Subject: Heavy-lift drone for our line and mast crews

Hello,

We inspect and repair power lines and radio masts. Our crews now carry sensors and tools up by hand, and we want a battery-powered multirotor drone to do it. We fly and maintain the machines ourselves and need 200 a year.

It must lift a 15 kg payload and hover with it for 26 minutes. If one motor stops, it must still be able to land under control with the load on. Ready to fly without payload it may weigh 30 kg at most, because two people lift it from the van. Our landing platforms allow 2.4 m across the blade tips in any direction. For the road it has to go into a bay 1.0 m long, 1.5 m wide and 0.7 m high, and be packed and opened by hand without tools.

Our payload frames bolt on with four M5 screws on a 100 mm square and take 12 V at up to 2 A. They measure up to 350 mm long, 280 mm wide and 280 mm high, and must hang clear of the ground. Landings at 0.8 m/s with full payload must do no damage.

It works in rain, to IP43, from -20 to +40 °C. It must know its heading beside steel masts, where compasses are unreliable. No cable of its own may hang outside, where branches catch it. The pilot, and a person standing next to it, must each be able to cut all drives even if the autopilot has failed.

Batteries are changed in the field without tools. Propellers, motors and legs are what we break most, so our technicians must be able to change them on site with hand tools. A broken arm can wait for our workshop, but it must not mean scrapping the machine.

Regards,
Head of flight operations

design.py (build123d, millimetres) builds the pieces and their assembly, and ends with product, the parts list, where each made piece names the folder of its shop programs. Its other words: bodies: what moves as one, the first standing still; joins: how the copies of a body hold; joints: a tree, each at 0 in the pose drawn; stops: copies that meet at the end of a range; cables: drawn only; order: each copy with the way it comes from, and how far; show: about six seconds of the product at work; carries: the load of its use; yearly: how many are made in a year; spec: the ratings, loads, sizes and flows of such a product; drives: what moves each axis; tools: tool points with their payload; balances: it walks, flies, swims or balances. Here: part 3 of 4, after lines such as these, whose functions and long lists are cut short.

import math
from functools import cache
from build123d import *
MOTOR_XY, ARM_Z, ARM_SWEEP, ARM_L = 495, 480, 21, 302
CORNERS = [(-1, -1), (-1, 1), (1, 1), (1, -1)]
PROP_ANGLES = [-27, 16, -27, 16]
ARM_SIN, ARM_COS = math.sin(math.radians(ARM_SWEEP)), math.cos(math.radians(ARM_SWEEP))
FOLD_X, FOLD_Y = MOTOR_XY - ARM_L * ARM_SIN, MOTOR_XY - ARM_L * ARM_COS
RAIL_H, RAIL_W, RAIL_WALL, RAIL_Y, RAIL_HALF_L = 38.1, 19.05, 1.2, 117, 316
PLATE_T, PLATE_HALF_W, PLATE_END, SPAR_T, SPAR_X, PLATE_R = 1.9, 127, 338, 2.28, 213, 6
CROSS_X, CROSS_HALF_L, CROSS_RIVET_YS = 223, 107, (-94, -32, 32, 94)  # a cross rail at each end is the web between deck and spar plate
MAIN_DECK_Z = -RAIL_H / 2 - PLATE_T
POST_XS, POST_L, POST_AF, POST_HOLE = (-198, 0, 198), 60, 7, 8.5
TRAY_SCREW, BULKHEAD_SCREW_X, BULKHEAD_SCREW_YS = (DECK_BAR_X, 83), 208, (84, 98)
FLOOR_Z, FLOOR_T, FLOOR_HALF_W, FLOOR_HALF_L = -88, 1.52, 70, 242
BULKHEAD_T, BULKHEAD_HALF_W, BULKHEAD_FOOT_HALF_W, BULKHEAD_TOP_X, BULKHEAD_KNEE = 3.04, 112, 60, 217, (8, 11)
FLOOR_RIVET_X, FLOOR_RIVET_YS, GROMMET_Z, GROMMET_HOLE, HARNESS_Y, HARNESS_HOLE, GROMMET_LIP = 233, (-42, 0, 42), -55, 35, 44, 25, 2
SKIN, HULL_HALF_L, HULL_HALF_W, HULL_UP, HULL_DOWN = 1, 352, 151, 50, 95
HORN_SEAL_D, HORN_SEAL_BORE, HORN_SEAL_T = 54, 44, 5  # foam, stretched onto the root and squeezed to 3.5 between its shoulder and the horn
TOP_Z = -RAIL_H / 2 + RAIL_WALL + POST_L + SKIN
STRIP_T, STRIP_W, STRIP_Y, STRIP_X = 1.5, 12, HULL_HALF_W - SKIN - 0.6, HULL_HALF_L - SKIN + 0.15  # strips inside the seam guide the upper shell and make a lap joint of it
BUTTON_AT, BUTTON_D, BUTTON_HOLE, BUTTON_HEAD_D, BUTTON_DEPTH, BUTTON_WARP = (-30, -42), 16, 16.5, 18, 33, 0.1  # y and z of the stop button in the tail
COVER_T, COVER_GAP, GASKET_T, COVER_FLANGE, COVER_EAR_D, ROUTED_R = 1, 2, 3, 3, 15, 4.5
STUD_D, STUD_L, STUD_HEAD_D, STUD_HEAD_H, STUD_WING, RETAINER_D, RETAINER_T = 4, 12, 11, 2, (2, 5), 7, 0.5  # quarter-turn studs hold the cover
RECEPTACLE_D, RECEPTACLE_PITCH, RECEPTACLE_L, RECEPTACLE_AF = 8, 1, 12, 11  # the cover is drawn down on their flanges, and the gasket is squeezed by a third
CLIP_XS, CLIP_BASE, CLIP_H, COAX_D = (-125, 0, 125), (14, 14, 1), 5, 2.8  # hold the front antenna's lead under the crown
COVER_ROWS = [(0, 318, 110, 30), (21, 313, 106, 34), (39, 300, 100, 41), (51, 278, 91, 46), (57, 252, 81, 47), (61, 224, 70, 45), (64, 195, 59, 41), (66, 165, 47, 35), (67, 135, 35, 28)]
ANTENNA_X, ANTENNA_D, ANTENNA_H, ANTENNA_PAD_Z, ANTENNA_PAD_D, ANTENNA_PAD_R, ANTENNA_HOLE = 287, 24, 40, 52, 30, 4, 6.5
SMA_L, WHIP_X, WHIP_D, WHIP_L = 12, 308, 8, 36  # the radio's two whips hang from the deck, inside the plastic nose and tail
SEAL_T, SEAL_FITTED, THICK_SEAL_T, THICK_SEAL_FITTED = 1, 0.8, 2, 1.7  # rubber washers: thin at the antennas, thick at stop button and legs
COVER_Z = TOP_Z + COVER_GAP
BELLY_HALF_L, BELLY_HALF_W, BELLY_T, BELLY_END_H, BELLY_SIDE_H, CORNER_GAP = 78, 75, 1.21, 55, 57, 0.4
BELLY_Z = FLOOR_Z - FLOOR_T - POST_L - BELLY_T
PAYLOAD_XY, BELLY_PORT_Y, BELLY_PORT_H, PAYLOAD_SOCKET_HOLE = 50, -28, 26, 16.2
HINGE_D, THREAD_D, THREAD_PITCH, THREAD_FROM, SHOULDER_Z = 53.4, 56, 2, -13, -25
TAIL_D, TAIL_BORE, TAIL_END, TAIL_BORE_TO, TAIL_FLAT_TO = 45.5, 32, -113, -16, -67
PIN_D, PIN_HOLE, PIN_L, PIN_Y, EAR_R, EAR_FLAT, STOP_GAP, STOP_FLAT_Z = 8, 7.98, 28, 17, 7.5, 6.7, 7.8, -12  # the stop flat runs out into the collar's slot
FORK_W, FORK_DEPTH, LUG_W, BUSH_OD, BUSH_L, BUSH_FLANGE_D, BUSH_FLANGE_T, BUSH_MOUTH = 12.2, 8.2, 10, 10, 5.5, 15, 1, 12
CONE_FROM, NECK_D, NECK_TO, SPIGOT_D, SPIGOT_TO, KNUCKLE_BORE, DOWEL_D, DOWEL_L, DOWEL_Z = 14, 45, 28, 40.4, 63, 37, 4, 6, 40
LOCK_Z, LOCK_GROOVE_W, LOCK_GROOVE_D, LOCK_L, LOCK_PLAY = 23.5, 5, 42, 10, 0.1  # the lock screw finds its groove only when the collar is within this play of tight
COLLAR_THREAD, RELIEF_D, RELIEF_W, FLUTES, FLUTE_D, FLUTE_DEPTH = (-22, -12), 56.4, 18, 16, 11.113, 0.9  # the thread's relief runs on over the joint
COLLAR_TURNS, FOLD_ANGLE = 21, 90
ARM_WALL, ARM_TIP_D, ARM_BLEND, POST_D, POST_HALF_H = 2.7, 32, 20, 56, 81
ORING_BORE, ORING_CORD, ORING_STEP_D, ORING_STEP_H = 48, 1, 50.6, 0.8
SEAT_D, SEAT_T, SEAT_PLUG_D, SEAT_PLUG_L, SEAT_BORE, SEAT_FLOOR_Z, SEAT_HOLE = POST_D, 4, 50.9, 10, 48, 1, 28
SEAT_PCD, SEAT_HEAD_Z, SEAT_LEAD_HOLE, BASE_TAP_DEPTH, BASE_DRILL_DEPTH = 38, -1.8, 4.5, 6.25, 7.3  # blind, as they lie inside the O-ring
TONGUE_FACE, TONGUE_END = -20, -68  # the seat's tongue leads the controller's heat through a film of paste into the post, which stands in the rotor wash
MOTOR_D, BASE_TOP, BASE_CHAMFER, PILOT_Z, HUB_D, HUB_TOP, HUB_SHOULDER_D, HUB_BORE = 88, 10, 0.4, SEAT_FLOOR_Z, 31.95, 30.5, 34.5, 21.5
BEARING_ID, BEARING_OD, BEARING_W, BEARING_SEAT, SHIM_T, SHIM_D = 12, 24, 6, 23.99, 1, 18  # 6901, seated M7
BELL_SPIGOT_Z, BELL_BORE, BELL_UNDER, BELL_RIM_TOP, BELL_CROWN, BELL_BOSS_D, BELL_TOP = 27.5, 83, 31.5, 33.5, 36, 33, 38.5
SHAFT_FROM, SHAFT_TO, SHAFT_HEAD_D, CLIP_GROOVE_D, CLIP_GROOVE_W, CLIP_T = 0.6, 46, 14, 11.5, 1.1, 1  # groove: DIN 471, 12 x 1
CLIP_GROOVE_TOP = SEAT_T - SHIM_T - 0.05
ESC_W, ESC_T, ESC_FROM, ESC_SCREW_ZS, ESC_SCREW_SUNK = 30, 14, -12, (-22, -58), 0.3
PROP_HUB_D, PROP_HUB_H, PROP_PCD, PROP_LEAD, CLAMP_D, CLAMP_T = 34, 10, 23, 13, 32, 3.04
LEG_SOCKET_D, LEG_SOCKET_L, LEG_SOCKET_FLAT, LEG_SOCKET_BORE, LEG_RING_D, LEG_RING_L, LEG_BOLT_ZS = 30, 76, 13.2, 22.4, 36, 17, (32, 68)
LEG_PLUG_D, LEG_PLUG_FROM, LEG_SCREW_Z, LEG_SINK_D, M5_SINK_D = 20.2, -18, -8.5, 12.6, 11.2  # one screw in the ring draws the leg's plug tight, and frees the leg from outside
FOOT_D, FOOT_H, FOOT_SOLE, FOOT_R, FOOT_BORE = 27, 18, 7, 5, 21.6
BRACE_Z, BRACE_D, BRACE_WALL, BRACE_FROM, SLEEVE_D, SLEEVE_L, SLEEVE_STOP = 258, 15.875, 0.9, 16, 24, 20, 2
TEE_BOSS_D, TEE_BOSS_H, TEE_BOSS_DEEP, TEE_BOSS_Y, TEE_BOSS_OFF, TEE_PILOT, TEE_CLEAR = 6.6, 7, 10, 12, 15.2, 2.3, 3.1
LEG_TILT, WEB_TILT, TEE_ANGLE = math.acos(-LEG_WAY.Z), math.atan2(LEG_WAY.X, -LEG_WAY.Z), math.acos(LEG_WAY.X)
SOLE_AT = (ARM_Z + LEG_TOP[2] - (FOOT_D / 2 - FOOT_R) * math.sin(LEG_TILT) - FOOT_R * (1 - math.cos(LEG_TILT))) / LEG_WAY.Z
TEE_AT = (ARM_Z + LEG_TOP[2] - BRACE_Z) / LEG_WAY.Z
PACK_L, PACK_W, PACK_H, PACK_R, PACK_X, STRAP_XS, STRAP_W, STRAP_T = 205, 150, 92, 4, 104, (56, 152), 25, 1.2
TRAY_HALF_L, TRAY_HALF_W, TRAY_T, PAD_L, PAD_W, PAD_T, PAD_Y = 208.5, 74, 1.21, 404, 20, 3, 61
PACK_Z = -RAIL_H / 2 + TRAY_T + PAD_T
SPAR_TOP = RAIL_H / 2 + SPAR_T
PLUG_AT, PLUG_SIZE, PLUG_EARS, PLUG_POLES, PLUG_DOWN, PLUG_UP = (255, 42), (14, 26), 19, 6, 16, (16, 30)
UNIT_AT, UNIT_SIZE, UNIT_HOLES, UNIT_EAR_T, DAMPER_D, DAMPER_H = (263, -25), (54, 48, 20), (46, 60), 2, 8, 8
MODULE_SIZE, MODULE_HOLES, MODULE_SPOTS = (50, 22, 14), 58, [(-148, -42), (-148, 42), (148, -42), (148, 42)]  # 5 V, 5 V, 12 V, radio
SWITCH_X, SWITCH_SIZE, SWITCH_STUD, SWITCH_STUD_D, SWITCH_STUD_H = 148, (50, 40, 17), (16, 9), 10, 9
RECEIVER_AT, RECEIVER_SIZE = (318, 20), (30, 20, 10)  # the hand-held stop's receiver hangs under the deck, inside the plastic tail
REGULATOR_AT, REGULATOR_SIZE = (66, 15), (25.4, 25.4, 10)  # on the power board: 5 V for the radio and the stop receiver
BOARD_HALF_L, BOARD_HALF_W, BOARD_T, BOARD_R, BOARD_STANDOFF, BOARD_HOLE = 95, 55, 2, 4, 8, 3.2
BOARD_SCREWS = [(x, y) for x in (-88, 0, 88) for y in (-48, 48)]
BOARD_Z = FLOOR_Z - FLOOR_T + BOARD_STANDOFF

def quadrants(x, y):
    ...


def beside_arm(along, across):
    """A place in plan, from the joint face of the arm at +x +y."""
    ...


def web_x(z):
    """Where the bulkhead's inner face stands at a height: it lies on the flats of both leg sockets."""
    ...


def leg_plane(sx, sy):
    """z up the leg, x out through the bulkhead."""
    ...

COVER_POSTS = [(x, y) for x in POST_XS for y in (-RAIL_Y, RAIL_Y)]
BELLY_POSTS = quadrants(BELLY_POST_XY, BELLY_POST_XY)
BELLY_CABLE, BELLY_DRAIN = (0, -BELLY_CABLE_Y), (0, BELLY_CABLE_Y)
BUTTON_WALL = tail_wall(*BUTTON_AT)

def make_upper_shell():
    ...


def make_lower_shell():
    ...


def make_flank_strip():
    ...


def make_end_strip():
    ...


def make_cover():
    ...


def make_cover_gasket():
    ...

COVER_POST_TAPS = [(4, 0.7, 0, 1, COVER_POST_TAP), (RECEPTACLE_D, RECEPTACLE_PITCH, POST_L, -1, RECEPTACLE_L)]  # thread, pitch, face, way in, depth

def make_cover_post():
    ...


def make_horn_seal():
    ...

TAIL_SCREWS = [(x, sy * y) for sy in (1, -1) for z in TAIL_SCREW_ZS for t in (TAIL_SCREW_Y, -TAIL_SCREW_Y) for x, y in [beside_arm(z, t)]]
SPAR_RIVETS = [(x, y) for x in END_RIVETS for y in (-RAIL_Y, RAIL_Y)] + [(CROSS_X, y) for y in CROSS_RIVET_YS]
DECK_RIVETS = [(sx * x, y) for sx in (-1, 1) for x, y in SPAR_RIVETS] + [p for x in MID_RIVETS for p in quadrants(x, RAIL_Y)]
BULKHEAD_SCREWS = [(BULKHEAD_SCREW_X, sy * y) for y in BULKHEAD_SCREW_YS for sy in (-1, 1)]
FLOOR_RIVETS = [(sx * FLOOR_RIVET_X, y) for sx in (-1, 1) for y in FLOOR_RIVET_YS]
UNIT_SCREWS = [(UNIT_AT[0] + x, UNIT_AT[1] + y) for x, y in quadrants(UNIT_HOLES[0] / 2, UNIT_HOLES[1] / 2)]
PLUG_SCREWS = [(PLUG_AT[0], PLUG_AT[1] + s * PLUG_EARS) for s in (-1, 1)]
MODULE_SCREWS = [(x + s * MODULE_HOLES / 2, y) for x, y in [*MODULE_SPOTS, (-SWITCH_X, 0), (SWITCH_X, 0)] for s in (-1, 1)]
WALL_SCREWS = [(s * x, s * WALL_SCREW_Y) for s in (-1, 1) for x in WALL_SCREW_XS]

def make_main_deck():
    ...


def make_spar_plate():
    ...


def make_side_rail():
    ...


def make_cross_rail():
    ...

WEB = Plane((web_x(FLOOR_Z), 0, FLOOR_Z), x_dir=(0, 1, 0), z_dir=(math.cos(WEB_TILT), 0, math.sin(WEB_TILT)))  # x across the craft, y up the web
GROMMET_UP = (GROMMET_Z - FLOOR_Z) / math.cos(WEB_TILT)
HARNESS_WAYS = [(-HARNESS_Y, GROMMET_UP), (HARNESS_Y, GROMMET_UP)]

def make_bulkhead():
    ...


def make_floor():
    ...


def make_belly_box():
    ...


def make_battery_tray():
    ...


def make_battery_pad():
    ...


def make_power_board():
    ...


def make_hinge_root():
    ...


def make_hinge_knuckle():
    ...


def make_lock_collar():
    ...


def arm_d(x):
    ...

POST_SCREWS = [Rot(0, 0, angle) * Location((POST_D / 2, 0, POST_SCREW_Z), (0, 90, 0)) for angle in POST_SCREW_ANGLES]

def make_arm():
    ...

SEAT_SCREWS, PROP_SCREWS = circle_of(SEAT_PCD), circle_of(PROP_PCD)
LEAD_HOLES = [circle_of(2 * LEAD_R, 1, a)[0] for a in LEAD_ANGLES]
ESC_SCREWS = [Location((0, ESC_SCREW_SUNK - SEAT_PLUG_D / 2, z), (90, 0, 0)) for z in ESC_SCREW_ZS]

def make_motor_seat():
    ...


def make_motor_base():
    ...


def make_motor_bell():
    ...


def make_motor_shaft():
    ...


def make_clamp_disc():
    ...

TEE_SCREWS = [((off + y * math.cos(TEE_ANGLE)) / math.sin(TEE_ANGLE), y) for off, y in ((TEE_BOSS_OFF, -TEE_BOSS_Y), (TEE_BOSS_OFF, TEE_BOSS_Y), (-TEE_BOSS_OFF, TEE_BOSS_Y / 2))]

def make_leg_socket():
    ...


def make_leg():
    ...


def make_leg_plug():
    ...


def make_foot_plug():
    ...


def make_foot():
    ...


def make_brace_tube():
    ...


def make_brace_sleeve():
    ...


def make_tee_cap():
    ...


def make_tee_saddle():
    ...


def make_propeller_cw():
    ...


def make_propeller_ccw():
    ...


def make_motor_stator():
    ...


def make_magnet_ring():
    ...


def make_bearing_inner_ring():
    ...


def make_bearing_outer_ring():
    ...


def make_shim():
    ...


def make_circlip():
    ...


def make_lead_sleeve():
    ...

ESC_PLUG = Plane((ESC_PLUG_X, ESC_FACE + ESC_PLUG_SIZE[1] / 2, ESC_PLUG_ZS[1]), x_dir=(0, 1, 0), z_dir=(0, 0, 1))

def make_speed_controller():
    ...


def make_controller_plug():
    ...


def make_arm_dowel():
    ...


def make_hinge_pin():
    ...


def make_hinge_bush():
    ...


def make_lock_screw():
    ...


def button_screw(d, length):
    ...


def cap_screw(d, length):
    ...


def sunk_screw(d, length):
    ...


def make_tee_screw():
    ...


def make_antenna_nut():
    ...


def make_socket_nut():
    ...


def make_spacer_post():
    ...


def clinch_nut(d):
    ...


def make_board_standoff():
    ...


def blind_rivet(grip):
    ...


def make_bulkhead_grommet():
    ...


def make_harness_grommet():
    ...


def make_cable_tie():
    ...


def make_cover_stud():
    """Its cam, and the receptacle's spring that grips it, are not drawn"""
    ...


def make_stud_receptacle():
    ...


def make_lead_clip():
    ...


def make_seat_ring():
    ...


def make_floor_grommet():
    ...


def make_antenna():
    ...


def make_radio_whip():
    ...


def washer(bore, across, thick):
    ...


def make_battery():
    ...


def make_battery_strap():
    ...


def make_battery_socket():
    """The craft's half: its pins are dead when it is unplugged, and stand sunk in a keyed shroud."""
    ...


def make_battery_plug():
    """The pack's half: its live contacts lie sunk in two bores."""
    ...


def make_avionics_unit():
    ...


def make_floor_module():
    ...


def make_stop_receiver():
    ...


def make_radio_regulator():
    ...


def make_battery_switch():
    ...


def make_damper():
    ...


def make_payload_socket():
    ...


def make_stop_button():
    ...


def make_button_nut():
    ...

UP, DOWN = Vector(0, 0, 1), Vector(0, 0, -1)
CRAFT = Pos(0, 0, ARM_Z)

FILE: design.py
ENDS = [CRAFT * Rot(0, 0, 180), CRAFT]  # nose, tail
OVER = Rot(180, 0, 0)


def spots(points, z, turn=Location()):
    return [CRAFT * Pos(x, y, z) * turn for x, y in points]


def at_both_ends(points, z, turn=Location()):
    return [end * Pos(x, y, z) * turn for end in ENDS for x, y in points]


ARM_WAYS = [Vector(sx * ARM_SIN, sy * ARM_COS, 0) for sx, sy in CORNERS]
HINGES = [Plane((sx * FOLD_X, sy * FOLD_Y, ARM_Z), x_dir=(0, 0, -sx * sy), z_dir=way) for (sx, sy), way in zip(CORNERS, ARM_WAYS)]
COLLARS = [Plane(hinge.origin, x_dir=UP, z_dir=hinge.z_dir) for hinge in HINGES]
LOCKS = [Plane(collar.from_local_coords((LOCK_GROOVE_D / 2 + LOCK_L, 0, LOCK_Z)), x_dir=collar.z_dir, z_dir=UP) for collar in COLLARS]
ARMS = [Plane(hinge.origin, x_dir=hinge.z_dir, z_dir=hinge.z_dir.cross(UP)) for hinge in HINGES]
MOTORS = [Plane(hinge.origin + way * ARM_L + out * POST_HALF_H, x_dir=out.cross(way), z_dir=out) for hinge, way in zip(HINGES, ARM_WAYS) for out in (UP, DOWN)]  # upper, lower
ROTORS = [Plane(motor.origin, x_dir=(math.cos(a), math.sin(a), 0), z_dir=motor.z_dir) for k, motor in enumerate(MOTORS) for a in [math.radians(PROP_ANGLES[k // 2])]]
PROPS = [Plane(rotor.origin + rotor.z_dir * (BELL_TOP + PROP_HUB_H / 2), x_dir=rotor.x_dir, z_dir=UP) for rotor in ROTORS]
LEGS = [Plane(CRAFT * leg_plane(sx, sy).location) for sx, sy in CORNERS]
TEES = [Plane(leg.origin + leg.z_dir * TEE_AT, x_dir=(-sx, 0, 0), z_dir=Vector(-sx, 0, 0).cross(leg.z_dir)) for (sx, _), leg in zip(CORNERS, LEGS)]
BRACE_Y = abs(TEES[0].origin.Y)
BRACES = [Plane((sx * SLEEVE_STOP / 2, sy * BRACE_Y, BRACE_Z), x_dir=tee.z_dir, z_dir=(sx, 0, 0)) for (sx, sy), tee in zip(CORNERS, TEES)]
BELLY_PORT = Plane((BELLY_HALF_L, BELLY_PORT_Y, ARM_Z + BELLY_Z + BELLY_PORT_H), x_dir=(0, 1, 0), z_dir=(1, 0, 0))
BUTTON_SEAT = CRAFT * BUTTON_WALL.location
CROWN_UNDER = COVER_Z + COVER_ROWS[-1][0] - COVER_T
UNIT_Z, BOARD_TOP, DECK_TOP, FLOOR_UNDER = SPAR_TOP + DAMPER_H, BOARD_Z + BOARD_T, -RAIL_H / 2, FLOOR_Z - FLOOR_T
BEARING_ZS, SHIM_ZS = (SEAT_T, HUB_TOP - BEARING_W), (SEAT_T - SHIM_T, HUB_TOP)

if __name__ == "__main__":
    spar_plate, side_rail, bulkhead, battery_pad = make_spar_plate(), make_side_rail(), make_bulkhead(), make_battery_pad()
    hinge_root, hinge_knuckle, lock_collar, arm, arm_dowel = make_hinge_root(), make_hinge_knuckle(), make_lock_collar(), make_arm(), make_arm_dowel()
    hinge_pin, hinge_bush, lock_screw = make_hinge_pin(), make_hinge_bush(), make_lock_screw()
    motor_seat, motor_base, motor_bell, motor_shaft, lead_sleeve = make_motor_seat(), make_motor_base(), make_motor_bell(), make_motor_shaft(), make_lead_sleeve()
    motor_stator, magnet_ring, inner_ring, outer_ring, shim, circlip = make_motor_stator(), make_magnet_ring(), make_bearing_inner_ring(), make_bearing_outer_ring(), make_shim(), make_circlip()
    controller, controller_plug, clamp_disc, propeller_cw, propeller_ccw = make_speed_controller(), make_controller_plug(), make_clamp_disc(), make_propeller_cw(), make_propeller_ccw()
    leg_socket, leg, foot, tee_saddle, tee_cap, brace_tube, brace_sleeve = make_leg_socket(), make_leg(), make_foot(), make_tee_saddle(), make_tee_cap(), make_brace_tube(), make_brace_sleeve()
    battery, strap, battery_socket, battery_plug, antenna = make_battery(), make_battery_strap(), make_battery_socket(), make_battery_plug(), make_antenna()
    antenna_seal, leg_seal, retainer = washer(6.4, 20, SEAL_T), washer(LEG_SOCKET_D, LEG_RING_D, THICK_SEAL_T), washer(STUD_D, RETAINER_D, RETAINER_T)

    unit, module, damper, spacer_post, standoff = make_avionics_unit(), make_floor_module(), make_damper(), make_spacer_post(), make_board_standoff()
    floor_rivet, deck_rivet, spar_rivet = blind_rivet(FLOOR_T + BULKHEAD_T), blind_rivet(PLATE_T + RAIL_WALL), blind_rivet(SPAR_T + RAIL_WALL)
    cross_rail, leg_plug, foot_plug, horn_seal, seat_ring = make_cross_rail(), make_leg_plug(), make_foot_plug(), make_horn_seal(), make_seat_ring()
    cover_post, cover_stud, receptacle, lead_clip, flank_strip, end_strip = make_cover_post(), make_cover_stud(), make_stud_receptacle(), make_lead_clip(), make_flank_strip(), make_end_strip()
    harness_grommet, cable_tie, whip, battery_switch = make_harness_grommet(), make_cable_tie(), make_radio_whip(), make_battery_switch()
    m3x6, m4x8, m4x12, m4x20, sunk_m3x10 = button_screw(3, 6), button_screw(4, 8), button_screw(4, 12), button_screw(4, 20), sunk_screw(3, 10)
    motor_screw, leg_bolt, leg_screw, tee_screw, antenna_nut = cap_screw(4, 8), cap_screw(6, 16), sunk_screw(5, 20), make_tee_screw(), make_antenna_nut()
    clinch_m3, clinch_m4, clinch_m5, wide_grommet, small_grommet = clinch_nut(3), clinch_nut(4), clinch_nut(5), make_bulkhead_grommet(), make_floor_grommet()
    assembly = Compound(children=[
        CRAFT * make_lower_shell(),  # Lower shell-1
        *[end * Pos(0, STRIP_Y) * flank_strip for end in ENDS],  # Flank strip
        *[end * Pos(STRIP_X, 0) * Rot(0, 0, -90) * end_strip for end in ENDS],  # End strip
        BUTTON_SEAT * Pos(0, 0, SKIN + THICK_SEAL_FITTED) * make_stop_button(),  # Stop button-1
        BUTTON_SEAT * Pos(0, 0, SKIN) * washer(BUTTON_D, BUTTON_HEAD_D + 1, THICK_SEAL_T),  # Button seal-1
        BUTTON_SEAT * Pos(0, 0, -BUTTON_WARP) * OVER * make_button_nut(),  # Button nut-1
        CRAFT * make_upper_shell(),  # Upper shell-1
        CRAFT * Pos(0, 0, TOP_Z) * make_cover_gasket(),  # Cover gasket-1
        *[place * receptacle for place in spots(COVER_POSTS, TOP_Z)],  # Stud receptacle
        CRAFT * Pos(0, 0, COVER_Z) * make_cover(),  # Cover-1
        *[place * cover_stud for place in spots(COVER_POSTS, COVER_Z + COVER_T)],  # Cover stud
        *[place * retainer for place in spots(COVER_POSTS, COVER_Z - 0.2, OVER)],  # Stud retainer
        *[place * lead_clip for place in spots([(x, 0) for x in CLIP_XS], CROWN_UNDER)],  # Lead clip
        *[place * antenna_seal for place in at_both_ends([(ANTENNA_X, 0)], COVER_Z + ANTENNA_PAD_Z)],  # Antenna seal
        *[place * antenna for place in at_both_ends([(ANTENNA_X, 0)], COVER_Z + ANTENNA_PAD_Z + SEAL_FITTED)],  # Antenna
        *[place * antenna_nut for place in at_both_ends([(ANTENNA_X, 0)], COVER_Z + ANTENNA_PAD_Z - COVER_T, OVER)],  # Antenna nut

        CRAFT * Pos(0, 0, FLOOR_UNDER) * make_floor(),  # Floor-1
        *[end * bulkhead for end in ENDS],  # Bulkhead
        *[place * floor_rivet for place in spots(FLOOR_RIVETS, FLOOR_UNDER, OVER)],  # Floor rivet
        *[end * WEB.location * Pos(0, GROMMET_UP, BULKHEAD_T) * wide_grommet for end in ENDS],  # Bulkhead grommet
        *[end * WEB.location * Pos(x, y, BULKHEAD_T) * harness_grommet for end in ENDS for x, y in HARNESS_WAYS],  # Harness grommet
        *[end * WEB.location * Pos(x, y, -GROMMET_LIP) * cable_tie for end in ENDS for x, y in HARNESS_WAYS],  # Cable tie
        CRAFT * Pos(*BELLY_CABLE, FLOOR_Z) * small_grommet,  # Floor grommet-1
        *[place * clinch_m4 for place in spots(WALL_SCREWS, MAIN_DECK_Z - FLOOR_T, OVER)],  # Wall nut
        *[place * m4x8 for place in spots(WALL_SCREWS, DECK_TOP)],  # Wall screw
        *[place * clinch_m4 for place in at_both_ends(BULKHEAD_SCREWS, MAIN_DECK_Z - BULKHEAD_T, OVER)],  # Bulkhead nut
        *[place * m4x8 for place in at_both_ends(BULKHEAD_SCREWS, DECK_TOP)],  # Bulkhead screw
        CRAFT * Pos(0, 0, MAIN_DECK_Z) * make_main_deck(),  # Main deck-1
        *[place * side_rail for place in spots([(0, -RAIL_Y), (0, RAIL_Y)], 0)],  # Side rail
        *[place * cross_rail for place in at_both_ends([(CROSS_X, 0)], 0, Rot(0, 0, 90))],  # Cross rail
        *[place * deck_rivet for place in spots(DECK_RIVETS, MAIN_DECK_Z, OVER)],  # Deck rivet
        *[end * Pos(0, 0, RAIL_H / 2) * spar_plate for end in ENDS],  # Spar plate
        *[place * spar_rivet for place in at_both_ends(SPAR_RIVETS, SPAR_TOP)],  # Spar rivet
        *[place * m4x8 for place in at_both_ends(TAIL_SCREWS, MAIN_DECK_Z, OVER) + at_both_ends(TAIL_SCREWS, SPAR_TOP)],  # Root screw, thread lock
        *[place * cover_post for place in spots(COVER_POSTS, DECK_TOP + RAIL_WALL)],  # Cover post
        *[place * m4x12 for place in spots(COVER_POSTS, MAIN_DECK_Z, OVER)],  # Post screw
        *[place * whip for place in at_both_ends([(WHIP_X, 0)], MAIN_DECK_Z, OVER)],  # Radio whip
        *[place * antenna_nut for place in at_both_ends([(WHIP_X, 0)], DECK_TOP)],  # Whip nut
        CRAFT * Pos(*RECEIVER_AT, MAIN_DECK_Z) * make_stop_receiver(),  # Stop receiver-1

        *[place * spacer_post for place in spots(BELLY_POSTS, BELLY_Z + BELLY_T)],  # Belly post
        *[place * m4x8 for place in spots(BELLY_POSTS, FLOOR_Z) + spots(BELLY_POSTS, BELLY_Z, OVER)],  # Belly screw
        CRAFT * Pos(0, 0, BELLY_Z) * make_belly_box(),  # Belly box-1
        *[place * clinch_m5 for place in spots(quadrants(PAYLOAD_XY, PAYLOAD_XY), BELLY_Z + BELLY_T)],  # Payload nut
        BELLY_PORT.location * make_payload_socket(),  # Payload socket-1
        BELLY_PORT.offset(-BELLY_T).location * OVER * make_socket_nut(),  # Socket nut-1

        CRAFT * Pos(0, 0, BOARD_Z) * make_power_board(),  # Power board-1
        CRAFT * Pos(*REGULATOR_AT, BOARD_TOP) * make_radio_regulator(),  # Radio regulator-1
        *[place * standoff for place in spots(BOARD_SCREWS, FLOOR_UNDER)],  # Board standoff
        *[place * m3x6 for place in spots(BOARD_SCREWS, BOARD_TOP)],  # Board screw
        *[place * module for place in spots(MODULE_SPOTS[:2], FLOOR_Z)],  # Autopilot regulator
        CRAFT * Pos(*MODULE_SPOTS[2], FLOOR_Z) * module,  # Payload regulator-1
        CRAFT * Pos(*MODULE_SPOTS[3], FLOOR_Z) * module,  # Radio-1
        *[place * battery_switch for place in at_both_ends([(SWITCH_X, 0)], FLOOR_Z)],  # Battery switch
        *[place * clinch_m3 for place in spots(MODULE_SCREWS, FLOOR_UNDER, OVER)],  # Module nut
        *[place * m3x6 for place in spots(MODULE_SCREWS, FLOOR_Z + UNIT_EAR_T)],  # Module screw
        *[place * damper for place in at_both_ends(UNIT_SCREWS, SPAR_TOP)],  # Damper
        ENDS[0] * Pos(*UNIT_AT, UNIT_Z) * unit,  # Flight controller-1
        ENDS[1] * Pos(*UNIT_AT, UNIT_Z) * unit,  # Satellite receiver-1
        *[place * m3x6 for place in at_both_ends(UNIT_SCREWS, UNIT_Z + UNIT_EAR_T)],  # Unit screw

        CRAFT * Pos(0, 0, DECK_TOP) * make_battery_tray(),  # Battery tray-1
        *[place * clinch_m4 for place in spots(quadrants(*TRAY_SCREW), MAIN_DECK_Z, OVER)],  # Tray nut
        *[place * m4x8 for place in spots(quadrants(*TRAY_SCREW), DECK_TOP + TRAY_T)],  # Tray screw, thread lock
        *[place * battery_pad for place in spots([(0, -PAD_Y), (0, PAD_Y)], DECK_TOP + TRAY_T)],  # Battery pad
        *[place * battery for place in at_both_ends([(PACK_X, 0)], PACK_Z)],  # Battery
        *[place * strap for place in at_both_ends([(x, 0) for x in STRAP_XS], PACK_Z)],  # Battery strap
        *[place * battery_socket for place in at_both_ends([PLUG_AT], SPAR_TOP)],  # Battery socket
        *[place * m3x6 for place in at_both_ends(PLUG_SCREWS, SPAR_TOP + UNIT_EAR_T)],  # Socket screw
        *[place * battery_plug for place in at_both_ends([PLUG_AT], SPAR_TOP)],  # Battery plug

        *[plane.location * leg_socket for plane in LEGS],  # Leg socket
        *[plane.location * leg_seal for plane in LEGS],  # Leg seal
        *[plane.location * leg for plane in LEGS],  # Leg
        *[plane.location * leg_plug for plane in LEGS],  # Leg plug
        *[plane.location * Location((LEG_SOCKET_FLAT + BULKHEAD_T, 0, z), (0, 90, 0)) * leg_bolt for plane in LEGS for z in LEG_BOLT_ZS],  # Leg bolt
        *[plane.location * Location(((LEG_SINK_D - M5_SINK_D - LEG_RING_D) / 2, 0, LEG_SCREW_Z), (0, -90, 0)) * leg_screw for plane in LEGS],  # Leg screw
        *[plane.offset(SOLE_AT + FOOT_SOLE).location * foot_plug for plane in LEGS],  # Foot plug
        *[plane.offset(SOLE_AT).location * foot for plane in LEGS],  # Foot
        *[plane.location * tee_saddle for plane in TEES],  # Tee saddle
        *[plane.location * tee_cap for plane in TEES],  # Tee cap
        *[plane.location * Pos(x, y, TEE_BOSS_H) * tee_screw for plane in TEES for x, y in TEE_SCREWS],  # Tee screw
        *[plane.location * brace_tube for plane in BRACES],  # Brace tube
        *[Location((0, sy * BRACE_Y, BRACE_Z), (0, 90, 0)) * brace_sleeve for sy in (-1, 1)],  # Brace sleeve

        *[plane.location * hinge_root for plane in HINGES],  # Hinge root
        *[plane.offset(SHOULDER_Z - HORN_SEAL_T).location * horn_seal for plane in HINGES],  # Horn seal
        *[plane.location * Location((-PIN_L / 2, PIN_Y, 0), (0, 90, 0)) * hinge_pin for plane in HINGES],  # Hinge pin
        *[plane.location * hinge_knuckle for plane in HINGES],  # Hinge knuckle
        *[plane.location * Location((s * LUG_W / 2, PIN_Y, 0), (0, s * 90, 0)) * hinge_bush for plane in HINGES for s in (1, -1)],  # Hinge bush
        *[plane.location * lock_collar for plane in COLLARS],  # Lock collar
        *[plane.location * lock_screw for plane in LOCKS],  # Lock screw
        *[plane.location * arm for plane in ARMS],  # Arm
        *[plane.location * Location((DOWEL_Z, -arm_d(DOWEL_Z) / 2, 0), (-90, 0, 0)) * arm_dowel for plane in ARMS],  # Arm dowel

        *[plane.location * motor_seat for plane in MOTORS],  # Motor seat
        *[plane.location * place * sunk_m3x10 for plane in MOTORS for place in POST_SCREWS],  # Seat screw, thread lock
        *[plane.offset(SEAT_T - ORING_STEP_H / 2).location * seat_ring for plane in MOTORS],  # Seat O-ring
        *[plane.location * motor_base for plane in MOTORS],  # Motor base
        *[plane.location * Pos(x, y, SEAT_HEAD_Z) * OVER * motor_screw for plane in MOTORS for x, y in SEAT_SCREWS],  # Motor screw, thread lock
        *[plane.location * motor_stator for plane in MOTORS],  # Motor stator
        *[plane.location * Pos(x, y) * lead_sleeve for plane in MOTORS for x, y in LEAD_HOLES],  # Lead sleeve
        *[plane.offset(z).location * outer_ring for plane in MOTORS for z in BEARING_ZS],  # Bearing outer ring
        *[plane.location * controller for plane in MOTORS],  # Speed controller
        *[plane.location * place * sunk_m3x10 for plane in MOTORS for place in ESC_SCREWS],  # Controller screw
        *[plane.location * ESC_PLUG.location * controller_plug for plane in MOTORS],  # Controller plug
        *[plane.location * motor_bell for plane in ROTORS],  # Motor bell
        *[plane.location * magnet_ring for plane in ROTORS],  # Rotor magnet ring
        *[plane.location * motor_shaft for plane in ROTORS],  # Motor shaft
        *[plane.offset(z).location * inner_ring for plane in ROTORS for z in BEARING_ZS],  # Bearing inner ring
        *[plane.offset(z).location * shim for plane in ROTORS for z in SHIM_ZS],  # Shim
        *[plane.offset(CLIP_GROOVE_TOP - CLIP_GROOVE_W).location * circlip for plane in ROTORS],  # Circlip
        *[plane.location * propeller_cw for plane in PROPS[::2]],  # Upper propeller
        *[plane.location * propeller_ccw for plane in PROPS[1::2]],  # Lower propeller
        *[plane.offset(BELL_TOP + PROP_HUB_H).location * clamp_disc for plane in ROTORS],  # Clamp disc
        *[plane.location * Pos(x, y, BELL_TOP + PROP_HUB_H + CLAMP_T) * m4x20 for plane in ROTORS for x, y in PROP_SCREWS],  # Propeller screw, thread lock
    ])


# ---------------------------------------------------------------- the product

def xyz(v):
    return [round(c, 4) for c in Vector(v)]


def copies(name, count, group=0):
    """The names of one group of a piece's copies."""
    return [f"{name}-{group * count + n + 1}" for n in range(count)]


def one(name, k=0):
    return f"{name}-{k + 1}"


def made(folder, material, finish, **more):
    return {"folder": folder, "material": material, "finish": finish, **more}


def bought(name, material, finish, grams, **more):
    return {"bought": name, "material": material, "finish": finish, "grams": grams, **more}


def thread(male, d, pitch, start, end):
    return {"male": male, "d": d, "pitch": pitch, "from": list(start), "to": list(end)}


GREY, BLACK, DARK = "#c5ccd6 paint", "#232426 anodised aluminium", "#3a3b3e anodised aluminium"
AL_6061, AL_7075, AL_5052, AL_A356 = "aluminium 6061-T6", "aluminium 7075-T6", "aluminium 5052-H32", "aluminium A356"
RIVET = bought("blind rivet 4 x 8, dome, aluminium, grip 3 to 5", "aluminium AlMg3.5", "aluminium", 0.7, set=True)
SOCKET = "sealed panel socket M12, A-coded, 8 poles, 30 V 2 A, with M16 x 1.5 nut"
BUTTON = "sealed push button 16 mm, latching, 3 A, with nut"
FASTENER = "quarter-turn fastener 4 x 12: wing stud, push-on retainer and screw-in spring receptacle M8 x 1"
SMA = [thread(True, 6, 0.75, (0, 0, 0), (0, 0, -SMA_L))]
MOTOR_KIT = "frameless outrunner motor kit 8012, 36 slots, 42 poles, 100 rpm/V, 60 V, 55 A peak, varnished windings"
PROPELLER = "carbon propeller 29 x 14 inch, %s, 4 x M4 on 23"

pieces = {
    "Lower shell": made("lower_shell", "PC-ABS", GREY),
    "Upper shell": made("upper_shell", "PC-ABS", GREY),
    "Flank strip": made("flank_strip", "ABS", "light grey plastic"),
    "End strip": made("end_strip", "ABS", "light grey plastic"),
    "Cover": made("cover", "PC-ABS", GREY),
    "Cover gasket": made("cover_gasket", "foam", "dark grey foam"),
    "Horn seal": made("horn_seal", "foam", "dark grey foam"),
    "Floor": made("floor", AL_5052, "aluminium"),
    "Bulkhead": made("bulkhead", AL_5052, "aluminium"),
    "Main deck": made("main_deck", AL_6061, "aluminium"),
    "Spar plate": made("spar_plate", AL_6061, "aluminium"),
    "Side rail": made("side_rail", AL_6061, "aluminium"),
    "Cross rail": made("cross_rail", AL_6061, "aluminium"),
    "Cover post": made("cover_post", AL_6061, "aluminium", threads=[thread(False, d, pitch, (0, 0, z), (0, 0, z + way * depth)) for d, pitch, z, way, depth in COVER_POST_TAPS]),
    "Belly box": made("belly_box", AL_5052, GREY),
    "Battery tray": made("battery_tray", AL_5052, "aluminium"),
    "Battery pad": made("battery_pad", "foam", "dark grey foam"),
    "Power board": made("power_board", "FR4", "green plastic"),
    "Leg socket": made("leg_socket", AL_6061, BLACK),
    "Leg": made("leg", AL_7075, GREY),
    "Leg plug": made("leg_plug", AL_6061, "aluminium"),
    "Foot plug": made("foot_plug", AL_6061, "aluminium"),
    "Foot": made("foot", "rubber EPDM", "black rubber"),
    "Tee saddle": made("tee_saddle", "PA6-GF30", "#232426 plastic"),
    "Tee cap": made("tee_cap", "PA6-GF30", "#232426 plastic"),
    "Brace tube": made("brace_tube", AL_6061, GREY),
    "Brace sleeve": made("brace_sleeve", AL_6061, BLACK),
    "Hinge root": made("hinge_root", AL_6061, BLACK, threads=[thread(True, THREAD_D, THREAD_PITCH, (0, 0, THREAD_FROM), (0, 0, SHOULDER_Z))]),
    "Hinge knuckle": made("hinge_knuckle", AL_6061, BLACK),
    "Lock collar": made("lock_collar", AL_6061, BLACK, threads=[thread(False, THREAD_D, THREAD_PITCH, *((0, 0, z) for z in COLLAR_THREAD))]),
    "Arm": made("arm", AL_A356, GREY),
    "Motor seat": made("motor_seat", AL_6061, BLACK),
    "Motor base": made("motor_base", AL_6061, BLACK),
    "Motor bell": made("motor_bell", AL_6061, DARK),
    "Motor shaft": made("motor_shaft", "stainless steel 303", "stainless steel"),
    "Clamp disc": made("clamp_disc", AL_6061, BLACK),
    "Motor stator": bought(MOTOR_KIT, "electrical steel and copper", "copper", 190),
    "Rotor magnet ring": bought(MOTOR_KIT, "steel and neodymium", "#2b2c2e paint", 105),
    "Bearing inner ring": {"bought": "BEARING 6901"},  # one sealed bearing, drawn as its two rings
    "Bearing outer ring": {"bought": "BEARING 6901"},
    "Shim": bought("shim ring 12 x 18 x 1, steel, DIN 988", "spring steel", "steel", 1.1),  # the lower one is a pack, chosen at fitting for 0.05 of end play
    "Circlip": bought("shaft circlip DIN 471 12 x 1, groove 11.5 x 1.1", "spring steel", "blackened spring steel", 0.5),
    "Lead sleeve": bought("silicone rubber sleeve 3.2 x 4.1 x 22", "silicone", "black rubber", 0.13),
    "Speed controller": bought("brushless speed controller, 14 cells, 60 V, 80 A, potted", "aluminium", "black paint", 65,
                               threads=[thread(False, 3, 0.5, (0, TONGUE_FACE, z), (0, TONGUE_FACE + 6, z)) for z in ESC_SCREW_ZS]),
    "Controller plug": bought("keyed cable plug, 2 poles 60 A and 2 signal poles", "PA6", "#d9a400 plastic", 4),
    "Upper propeller": bought(PROPELLER % "clockwise", "carbon fibre", "#303134 plastic", 110),
    "Lower propeller": bought(PROPELLER % "anticlockwise", "carbon fibre", "#303134 plastic", 110),
    "Hinge pin": bought("hardened dowel pin 8 h6 x 28, steel, ground", "hardened steel", "steel", 11),
    "Arm dowel": {"bought": "ISO2338 4x6", "finish": "stainless steel"},
    "Hinge bush": bought("flanged composite bush 8 x 10 x 5.5, flange 15", "steel, bronze and PTFE", "steel", 1.9),
    "Lock screw": bought("knurled thumb screw M4 x 10, low, head 16 x 3.5, with nylon tip and locking patch", "stainless steel", "blackened steel", 6, threads=[thread(True, 4, 0.7, (0, 0, 0), (0, 0, -LOCK_L))]),
    "Battery": bought("lithium pack, 14 cells, 51.8 V, 30 Ah, 1554 Wh, with handle, protection board, thermistor and 200 A fuse", "lithium polymer", "#2c3f66 plastic", 5600),
    "Battery strap": bought("hook and loop webbing band 25 x 600", "webbing", "black fabric", 14, flexible=True),
    "Battery socket": bought("keyed panel socket, 2 shrouded 8 mm pins, 180 A", "PA6", "black plastic", 30),
    "Battery plug": bought("keyed cable plug, 2 sunk 8 mm sprung contacts, 180 A", "PA6", "#d9a400 plastic", 22),
    "Battery switch": bought("solid-state battery switch, 75 V, 200 A both ways once on, with soft start, paralleling lock-out and enable loop", "aluminium", "black paint", 70),
    "Flight controller": bought("flight controller with triple inertial sensors, barometer and compass, 5 V 3 W", "aluminium", "#d2691e paint", 75),
    "Satellite receiver": bought("dual-antenna RTK satellite receiver, 5 V 1.5 W", "aluminium", "dark grey paint", 60),
    "Autopilot regulator": bought("step-down regulator, 18 to 75 V in, 5 V 5 A out", "aluminium", "black paint", 28),
    "Payload regulator": bought("step-down regulator, 18 to 75 V in, 12 V 2 A out, current-limited", "aluminium", "black paint", 30),
    "Radio regulator": bought("potted step-down converter 25.4 x 25.4 x 10, surface-mounted, 18 to 75 V in, 5 V 2 A out", "aluminium", "black paint", 15),
    "Stop receiver": bought("hand-held radio stop below 1 GHz, with paired self-adhesive receiver 30 x 20 x 10, built-in antenna, relay that opens only on command, 5 V 0.5 W", "ABS", "dark grey plastic", 8),
    "Radio": bought("command and telemetry radio, 2.4 GHz, two antenna ports, stop relay, 5 V 2 W", "ABS", "dark grey plastic", 22),
    "Radio whip": bought("quarter-wave whip antenna 2.4 GHz, 8 x 36, on an SMA bulkhead stud", "TPE", "black plastic", 5, threads=SMA),
    "Antenna": bought("helical satellite antenna 24 x 41 on an SMA bulkhead stud", "PC", "#1d1e20 plastic", 18, threads=SMA),
    "Antenna seal": bought("flat rubber washer 6.4 x 20 x 1, EPDM", "rubber EPDM", "black rubber", 0.33),
    "Leg seal": bought("flat rubber washer 30 x 36 x 2, EPDM", "rubber EPDM", "black rubber", 0.72),
    "Damper": bought("silicone gel mount 8 x 8 M3, 0.3 N/mm, stud 5 mm and tapped hole", "silicone", "#4a78c2 rubber", 1.6,  # four carry the autopilot at 20 Hz, under the slowest rotor's 36
                     threads=[thread(True, 3, 0.5, (0, 0, 0), (0, 0, -5)), thread(False, 3, 0.5, (0, 0, DAMPER_H), (0, 0, DAMPER_H - 5))]),
    "Payload socket": bought(SOCKET, "brass, nickel plated", "nickel", 21, threads=[thread(True, 16, 1.5, (0, 0, -15), (0, 0, 0))]),
    "Socket nut": bought(SOCKET, "brass, nickel plated", "nickel", 2.8, threads=[thread(False, 16, 1.5, (0, 0, 0), (0, 0, 3))]),
    "Stop button": bought(BUTTON, "stainless steel 304", "stainless steel", 16, threads=[thread(True, BUTTON_D, 1, (0, 0, 0), (0, 0, -15))]),
    "Button nut": bought(BUTTON, "brass, nickel plated", "nickel", 2.4, threads=[thread(False, BUTTON_D, 1, (0, 0, 0), (0, 0, 3))]),
    "Button seal": bought("flat rubber washer 16 x 19 x 2, EPDM", "rubber EPDM", "black rubber", 0.19),
    "Bulkhead grommet": bought("rubber grommet for a 35 mm hole, 35 x 28, 3 mm panel", "rubber", "black rubber", 5.3, flexible=True),
    "Harness grommet": bought("rubber grommet for a 25 mm hole, 25 x 19, 3 mm panel", "rubber", "black rubber", 3, flexible=True),
    "Cable tie": bought("cable tie 3.6 x 140, nylon, 180 N", "PA6", "black plastic", 0.71, flexible=True),
    "Cover stud": bought(FASTENER, "stainless steel", "#c5ccd6 paint", 3.2),
    "Stud retainer": bought(FASTENER, "stainless steel", "stainless steel", 0.1),
    "Stud receptacle": bought(FASTENER, "stainless steel", "stainless steel", 4.5,
                              threads=[thread(True, RECEPTACLE_D, RECEPTACLE_PITCH, (0, 0, 0), (0, 0, -RECEPTACLE_L))]),
    "Lead clip": bought("self-adhesive cable clip 14 x 14, for a 3 mm lead", "PA6", "black plastic", 0.4),
    "Seat O-ring": {"bought": "ORING 48x1"},
    "Floor grommet": bought("rubber grommet for a 12 mm hole, 12 x 8, 1.5 mm panel", "rubber", "black rubber", 0.91, flexible=True),
    "Belly post": bought("hexagon spacer M4 x 60, both ends tapped, 7 across flats, aluminium", AL_6061, "aluminium", 6.2,
                         threads=[thread(False, 4, 0.7, (0, 0, z), (0, 0, z + way * 10)) for z, way in ((0, 1), (POST_L, -1))]),
    **{name: RIVET for name in ("Floor rivet", "Deck rivet", "Spar rivet")},
    # Machine screws without "thread lock" are bought with a dry locking patch, which their names leave out
    **{name: {"bought": size, "finish": "stainless steel"} for size, names in {
        "ISO7380 M3x6": ("Board screw", "Module screw", "Unit screw", "Socket screw"),
        "ISO7380 M4x8": ("Bulkhead screw", "Wall screw", "Root screw, thread lock", "Belly screw", "Tray screw, thread lock"),
        "ISO7380 M4x12": ("Post screw",),
        "ISO7380 M4x20": ("Propeller screw, thread lock",),
        "ISO10642 M3x10": ("Seat screw, thread lock", "Controller screw"),
        "ISO10642 M5x20": ("Leg screw",),
        "ISO4762 M4x8": ("Motor screw, thread lock",),
        "ISO4762 M6x16": ("Leg bolt",),
        "ISO4035 M6x0.75": ("Antenna nut", "Whip nut"),
        "TAPPING 2.9x16": ("Tee screw",),
        "CLINCH M3": ("Module nut",),
        "CLINCH M4": ("Bulkhead nut", "Wall nut", "Tray nut"),
        "CLINCH M5": ("Payload nut",),
        "STANDOFF M3x8": ("Board standoff",),
    }.items() for name in names},
}

MOTOR_FIXED = {"Motor seat": 1, "Seat screw, thread lock": 3, "Seat O-ring": 1, "Motor base": 1, "Motor screw, thread lock": 4, "Motor stator": 1, "Lead sleeve": 3, "Bearing outer ring": 2,
               "Speed controller": 1, "Controller screw": 2, "Controller plug": 1}
MOTOR_TURNING = {"Motor bell": 1, "Rotor magnet ring": 1, "Motor shaft": 1, "Bearing inner ring": 2, "Shim": 2, "Circlip": 1, "Clamp disc": 1, "Propeller screw, thread lock": 4}
ARM_PIECES = {"Hinge knuckle": 1, "Hinge bush": 2, "Arm": 1, "Arm dowel": 1, **{name: 2 * count for name, count in MOTOR_FIXED.items()}}
ROTOR_NAMES = [f"{level} rotor {k + 1}" for k in range(4) for level in ("upper", "lower")]
PROP_NAMES = [one(f"{level} propeller", k) for k in range(4) for level in ("Upper", "Lower")]
NEIGHBOUR, LOCK_TURNS, NIP_TURNS = [3, 2, 1, 0], 3, 1.3  # the other arm on the same side; turns of the lock screw when it is free, and when it bears on the arm
# Arms 1 and 3 fold first, then 2 and 4. Their blades are set across the arms, so that they pass the neighbour's by 28 at least, and end side by side at these angles to the fuselage
PARK_ANGLES = [(54, 48), (48, 38)]  # upper and lower rotor of an arm that folds first, and of one that folds second
PARKED = {rotor: (PARK_ANGLES[m // 2 % 2][m % 2] - FOLD_ANGLE * math.prod(CORNERS[m // 2]) - PROP_ANGLES[m // 2] + 90) % 180 - 90 for m, rotor in enumerate(ROTOR_NAMES)}


def unlocked(k):
    return {f"lock screw {k + 1}": 360 * LOCK_TURNS, f"collar {k + 1}": 360 * COLLAR_TURNS, **{rotor: PARKED[rotor] for rotor in ROTOR_NAMES[2 * k:2 * k + 2]}}


bodies = {"frame": []}
joints, stops, drives = [], [], []

for k, hinge in enumerate(HINGES):
    arm, collar, lock = f"arm {k + 1}", f"collar {k + 1}", f"lock screw {k + 1}"
    bodies[arm] = [copy for name, count in ARM_PIECES.items() for copy in copies(name, count, k)]
    bodies[collar], bodies[lock] = [one("Lock collar", k)], [one("Lock screw", k)]
    joints += [
        # The collar holds the arm open. Folded, it is pushed back to CATCH_TURNS, where its rim lies in the root's slot and holds the arm, and the lock screw is nipped up
        {"name": f"fold {k + 1}", "type": "hinge", "on": "frame", "moves": arm, "at": xyz(hinge.origin + hinge.y_dir * PIN_Y), "axis": xyz(-hinge.x_dir), "range": [0, FOLD_ANGLE],
         "after": {**unlocked(k), **unlocked(NEIGHBOUR[k]), **({f"fold {NEIGHBOUR[k] + 1}": FOLD_ANGLE} if k % 2 else {})}, "holds_by": [one("Lock collar", k), one("Hinge root", k)]},
        # The collar leaves the root's greased, anodised thread after five turns and is then slid by hand; it can't come off the arm
        {"name": collar, "type": "screw", "on": arm, "moves": collar, "at": xyz(hinge.origin), "axis": xyz(hinge.z_dir), "pitch": THREAD_PITCH, "range": [0, 360 * COLLAR_TURNS],
         "after": {lock: 360 * LOCK_TURNS}, "holds_by": [one("Lock screw", k), one("Hinge knuckle", k)]},
        {"name": lock, "type": "screw", "on": collar, "moves": lock, "at": xyz(LOCKS[k].origin), "axis": xyz(UP), "pitch": 0.7, "range": [0, 360 * 15], "comes_out": True}]
    stops += [{"joint": f"fold {k + 1}", "at": angle, "between": [one("Hinge knuckle", k), one("Hinge root", k)]} for angle in (0, FOLD_ANGLE)]
for m, rotor in enumerate(ROTOR_NAMES):
    bodies[rotor] = [PROP_NAMES[m], *(copy for name, count in MOTOR_TURNING.items() for copy in copies(name, count, m))]
    joints.append({"name": rotor, "type": "hinge", "on": f"arm {m // 2 + 1}", "moves": rotor, "at": xyz(MOTORS[m].origin), "axis": xyz(UP)})
    drives.append({"joint": rotor, "by": [one("Motor stator", m), one("Rotor magnet ring", m)], "rated": 2.4, "peak": 5, "speed": 27000})


def joined(how, names, *others):
    return [[name, other, how] for name in names for other in others]


joins = [
    *joined("glue", ["Upper shell-1"], "Lower shell-1", "Cover gasket-1"),
    *joined("glue", copies("Flank strip", 2) + copies("End strip", 2), "Lower shell-1", "Upper shell-1"),
    *joined("glue", copies("Lead clip", 3), "Cover-1"),
    *joined("glue", copies("Battery pad", 2), "Battery tray-1"),
    *joined("press", copies("Module nut", 12) + copies("Board standoff", 6) + copies("Wall nut", 6), "Floor-1"),
    *joined("press", copies("Tray nut", 4), "Main deck-1"),
    *joined("press", copies("Payload nut", 4), "Belly box-1"),
    ["Floor grommet-1", "Floor-1", "snap"],
    ["Stop receiver-1", "Main deck-1", "glue"],
    ["Radio regulator-1", "Power board-1", "glue"],  # soldered
    *joined("stake", copies("Floor rivet", 6), "Floor-1"),
    *joined("stake", copies("Deck rivet", len(DECK_RIVETS)), "Main deck-1"),
    *[[one(name, n), one("Side rail", y > 0) if abs(y) == RAIL_Y else one("Cross rail", x > 0), "stake"]
      for name, points in (("Deck rivet", DECK_RIVETS), ("Spar rivet", [(-x, -y) for x, y in SPAR_RIVETS] + SPAR_RIVETS)) for n, (x, y) in enumerate(points)],
]
for e in (0, 1):
    joins += [*joined("press", copies("Bulkhead nut", 4, e), one("Bulkhead", e)), *joined("snap", [one("Bulkhead grommet", e), *copies("Harness grommet", 2, e)], one("Bulkhead", e)),
              *joined("stake", copies("Floor rivet", 3, e), one("Bulkhead", e)), *joined("stake", copies("Spar rivet", len(SPAR_RIVETS), e), one("Spar plate", e)),
              [one("Battery plug", e), one("Battery socket", e), "press"],  # plugged by hand and held by its sprung contacts
              *joined("tie", copies("Battery strap", 2, e), one("Battery", e), "Battery tray-1")]  # pulled tight and closed by hook and loop
for k, (sx, sy) in enumerate(CORNERS):
    joins += [*joined("glue", [one("Hinge root", k)], "Main deck-1", one("Spar plate", sx > 0))]  # the roots are bonded as well as screwed, so that they can't slip
    joins += [*joined("glue", [one("Leg plug", k), one("Foot plug", k)], one("Leg", k)), [one("Foot", k), one("Leg", k), "press"],
              *joined("clamp", [one("Tee saddle", k), one("Tee cap", k)], one("Leg", k), one("Brace tube", k)), [one("Brace tube", k), one("Brace sleeve", sy > 0), "glue"],
              [one("Hinge pin", k), one("Hinge root", k), "press"], *joined("press", copies("Hinge bush", 2, k), one("Hinge knuckle", k)),
              [one("Arm", k), one("Hinge knuckle", k), "glue"], *joined("press", [one("Arm dowel", k)], one("Arm", k), one("Hinge knuckle", k))]
for m in range(8):
    joins += [[one("Motor stator", m), one("Motor base", m), "glue"], [one("Rotor magnet ring", m), one("Motor bell", m), "glue"], [one("Motor shaft", m), one("Motor bell", m), "press"],
              *joined("press", copies("Bearing outer ring", 2, m), one("Motor base", m)),  # a light press against a shoulder, with retaining compound
              *joined("press", copies("Bearing inner ring", 2, m), one("Motor shaft", m)),  # a push fit between the shims, so that the bell can be drawn off
              [one("Circlip", m), one("Motor shaft", m), "snap"], *joined("glue", copies("Lead sleeve", 3, m), one("Motor base", m)),
              [one("Controller plug", m), one("Speed controller", m), "press"]]  # plugged by hand


def put(names, way=None, travel=20, **more):
    step = {"put": [names] if isinstance(names, str) else names, **more}
    return {**step, "from": xyz(way), "travel": travel} if way else step


def aside(name, steps, way, travel):
    """A group that is built on the bench, then put in."""
    return [{"group": name, "steps": steps}, put("@" + name, way, travel)]


WEB_WAYS = [Vector(sx * math.cos(WEB_TILT), 0, math.sin(WEB_TILT)) for sx in (-1, 1)]
# The leads have no steps of their own: they are laid before the cable ties and the deck go in, and pulled through each arm before its motors are fitted
order = [put("Lower shell-1"), put(copies("Flank strip", 2) + copies("End strip", 2), UP),
         put("Button seal-1", BUTTON_WALL.z_dir), put("Stop button-1", BUTTON_WALL.z_dir, 40), put("Button nut-1", -BUTTON_WALL.z_dir, 35)]
order += aside("floor", [
    put("Floor-1"), put(copies("Module nut", 12) + copies("Board standoff", 6), DOWN), put(copies("Wall nut", 6), DOWN, 10), put("Floor grommet-1", UP),
    *(step for e in (0, 1) for step in aside(f"bulkhead {e + 1}", [put(one("Bulkhead", e)), put(copies("Bulkhead nut", 4, e), DOWN, 10),
        put([one("Bulkhead grommet", e), *copies("Harness grommet", 2, e)], WEB_WAYS[e], 10)], UP, 40)),
    put(copies("Floor rivet", 6), DOWN), put(copies("Belly post", 4), DOWN), put(copies("Belly screw", 4), UP)], UP, 170)
for k, plane in enumerate(LEGS):
    order += aside(f"socket {k + 1}", [put(one("Leg socket", k)), put(one("Leg seal", k), plane.z_dir, 90)], -plane.z_dir, 100)
    order += [put(bolt, path=[xyz(plane.x_dir * 45), xyz(UP * 120)]) for bolt in copies("Leg bolt", 2, k)[::-1]]
    order += aside(f"leg {k + 1}", [put(one("Leg", k)), put(one("Leg plug", k), plane.z_dir, 50), put(one("Foot plug", k), -plane.z_dir), put(one("Foot", k), -plane.z_dir)], -plane.z_dir, 50)
    order.append(put(one("Leg screw", k), -plane.x_dir, 25))
for side, pair in enumerate(((0, 3), (1, 2))):
    order += aside(f"brace {side + 1}", [put(one("Brace sleeve", side)), *(put(one("Brace tube", k), Vector(CORNERS[k][0], 0, 0)) for k in pair)], TEES[pair[0]].z_dir, 40)
    for k in pair:
        order += [put(one("Tee saddle", k), -TEES[k].z_dir), put(one("Tee cap", k), TEES[k].z_dir), put(copies("Tee screw", 3, k), TEES[k].z_dir)]
order += aside("board", [put("Power board-1"), put("Radio regulator-1", UP)], UP, 100)
order += [put([*copies("Autopilot regulator", 2), "Payload regulator-1", "Radio-1", *copies("Battery switch", 2)], UP, 100), put(copies("Board screw", 6) + copies("Module screw", 12), UP),
          put(copies("Cable tie", 4), in_place="tied")]
order += aside("belly", [put("Belly box-1"), put(copies("Payload nut", 4), UP), put("Payload socket-1", Vector(1, 0, 0), 25), put("Socket nut-1", Vector(-1, 0, 0), 25)], DOWN, 70)
order.append(put(copies("Belly screw", 4, 1), DOWN))
order += aside("deck", [
    put("Main deck-1"), put([*copies("Tray nut", 4), *copies("Radio whip", 2), "Stop receiver-1"], DOWN), put(copies("Whip nut", 2), UP), put(copies("Side rail", 2) + copies("Cross rail", 2), UP),
    *(step for k, hinge in enumerate(HINGES) for step in aside(f"root {k + 1}", [put(one("Hinge root", k)), put(one("Horn seal", k), -hinge.z_dir, 95)], UP, 40)),
    put(copies("Deck rivet", len(DECK_RIVETS)), DOWN), put(copies("Root screw, thread lock", 16), DOWN),
    put(copies("Spar plate", 2), UP), put(copies("Spar rivet", 2 * len(SPAR_RIVETS)), UP), put(copies("Root screw, thread lock", 16, 1), UP), put(copies("Cover post", 6), UP, 45), put(copies("Post screw", 6), DOWN)], UP, 60)
order += [put(copies("Bulkhead screw", 8) + copies("Wall screw", 6), UP), put("Battery tray-1", UP, 70), put(copies("Tray screw, thread lock", 4) + copies("Battery pad", 2), UP),
          put(copies("Battery socket", 2) + copies("Damper", 8), UP), put(["Flight controller-1", "Satellite receiver-1"], UP), put(copies("Socket screw", 4) + copies("Unit screw", 8), UP),
          put("Upper shell-1", UP, 60), put("Cover gasket-1", UP), put(copies("Stud receptacle", 6), UP)]
for k, hinge in enumerate(HINGES):
    bushes = [put(bush, hinge.x_dir * side, 8) for bush, side in zip(copies("Hinge bush", 2, k), (1, -1))]
    order += aside(f"knuckle {k + 1}", [put(one("Hinge knuckle", k)), *bushes], hinge.z_dir, 30)
    order += [put(one("Hinge pin", k), hinge.x_dir, 45), put(one("Lock collar", k), hinge.z_dir, 100), put(one("Lock screw", k), UP), put(one("Arm", k), hinge.z_dir, 45), put(one("Arm dowel", k), DOWN)]
# The shaft is pressed into the bearing under the bell while a tube anvil still reaches its inner ring through the hub.
# The other bearing follows under a drift that bears on both of its rings, with the shaft's head on the anvil and the base held by its rim
for m, motor in enumerate(MOTORS):
    out, rings = motor.z_dir, list(zip(copies("Bearing outer ring", 2, m), copies("Bearing inner ring", 2, m)))
    bell = [put(one("Motor bell", m)), put(one("Motor shaft", m), out, 45), put(one("Rotor magnet ring", m), -out, 35), put(one("Shim", 2 * m + 1), -out, 35)]
    seat = [put(one("Motor seat", m)), put(one("Seat O-ring", m), out, 5)]
    order += aside(f"motor {m + 1}", [
        put(one("Motor base", m)), put(copies("Lead sleeve", 3, m), -out, 15), put(one("Motor stator", m), out, 25), put(list(rings[1]), out, 12), *aside(f"bell {m + 1}", bell, out, 35), put(list(rings[0]), -out, 12),
        put(one("Shim", 2 * m), -out, 6), put(one("Circlip", m), -out, 6), *aside(f"seat {m + 1}", seat, -out, 20), put(copies("Motor screw, thread lock", 4, m), -out, 70),
        put(one("Speed controller", m), motor.y_dir), put(copies("Controller screw", 2, m), -motor.y_dir), put(one("Controller plug", m), -out, 30)], out, 75)
    order += [put(screw, Plane(motor.location * place).z_dir) for screw, place in zip(copies("Seat screw, thread lock", 3, m), POST_SCREWS)]
order += [put(copies("Battery", 2), UP, 80), put(copies("Battery strap", 4), in_place="tied"), put(copies("Battery plug", 2), UP)]
order += aside("cover", [put("Cover-1"), put(copies("Antenna seal", 2) + copies("Cover stud", 6), UP), put(copies("Antenna", 2), UP),
                         put(copies("Antenna nut", 2) + copies("Stud retainer", 6) + copies("Lead clip", 3), DOWN, 14)], UP, 70)
for m, motor in enumerate(MOTORS):
    order += [put(PROP_NAMES[m], motor.z_dir, 40), put(one("Clamp disc", m), motor.z_dir), put(copies("Propeller screw, thread lock", 4, m), motor.z_dir, 25)]


# Supply rails and leads
#   51.8 V (58.8 V full), 112 A in loaded hover, 370 A for seconds at full thrust: two packs in parallel, each through its keyed plug, 8 AWG leads and a battery switch to press-fit M5 terminals on the power board.
#     Eight speed controllers, 46 A peak each: a 60 A fuse and an XT60 plug on the board, 12 AWG pairs through the hinges, a keyed plug at the controller. Each stator: three 14 AWG phase leads from its controller.
#     No brake and no encoder: the controllers read the rotors' position from the windings and brake electrically.
#     The braking current goes back through the switches into the packs. A switch does not close while the bus stands over 1 V above its pack, so a full pack can't empty into a flat one.
#   Stop: the enable loop of both battery switches runs through the latching button in the tail, the radio's stop relay, which the pilot opens, and the stop receiver's, which whoever stands by opens. Each cuts all drives without the flight controller,
#     and the switches stay off until the button is worked again. The craft is dead while packs are changed and the cover is shut; it is armed by radio only.
#   5 V, 2 x 5 A: two regulators, fed from the board, each with its own lead to the flight controller, which supplies the satellite receiver.
#     A third, 2 A, sits on the board and supplies the radio and, from the radio's plug, the stop receiver.
#   12 V, 2 A: one regulator, fed from the board and led back through it to the payload socket.
#   Signals: a loom joins the flight controller to the board, which spreads the eight throttle lines to the arms and returns the bus voltage and the current.
#     Coaxial leads join the radio to its whips in nose and tail, and the satellite receiver to the antennas on the cover.
#   The leads are drawn without their plugs at the board and at each unit, and without the braided sleeve round each arm's harness
#   Leads from the board to a regulator, a unit or the belly box are drawn as one sheath for all their cores

def lead(d, colour, stations, sx=1, sy=1):
    """A cable through (x, y, z, heading) stations on the frame, in the fuselage's coordinates, mirrored to one corner; a fifth entry names another body."""
    return {"d": d, "finish": f"{colour} rubber",
            "through": [[body[0] if body else "frame", xyz((sx * x, sy * y, ARM_Z + z)), xyz(Vector(sx * i, sy * j, k).normalized())] for x, y, z, (i, j, k), *body in stations]}


AFT, FORE, RISE, FALL, ARM_WAY = (1, 0, 0), (-1, 0, 0), (0, 0, 1), (0, 0, -1), (ARM_SIN, ARM_COS, 0)
WEB_X, HARNESS_Z = round(web_x(GROMMET_Z)) + 1, -38
LOOP_X, LOOP_Z, LOOP_R = 291, -36, 18  # each harness lies in an S before its hinge, and gives the 30 mm that the fold takes
THROUGH_WEB = [(p.X, p.Z, tuple(WEB.z_dir)) for off in (-10, 5) for p in [WEB.from_local_coords((0, GROMMET_UP, off))]]
HARNESS = [*((x, HARNESS_Y, z, heading) for x, z, heading in (
    (100, HARNESS_Z, AFT), *THROUGH_WEB, (LOOP_X, LOOP_Z - 2 * LOOP_R, AFT), (LOOP_X + LOOP_R, LOOP_Z - LOOP_R, RISE),
    (LOOP_X, LOOP_Z, FORE), (LOOP_X - LOOP_R, LOOP_Z + LOOP_R, RISE), (LOOP_X, LOOP_Z + 2 * LOOP_R, AFT))),
    *((*beside_arm(along, 0), 0, ARM_WAY) for along in (TAIL_END - 20, -60)), (*beside_arm(SPIGOT_TO, 0), 0, ARM_WAY, "arm")]
POST_LOOP_R, POST_LOOP_Z, POST_LANES, POST_LEAD_Y = 13, 29, (2.4, 6.7, 10.1), -3.6
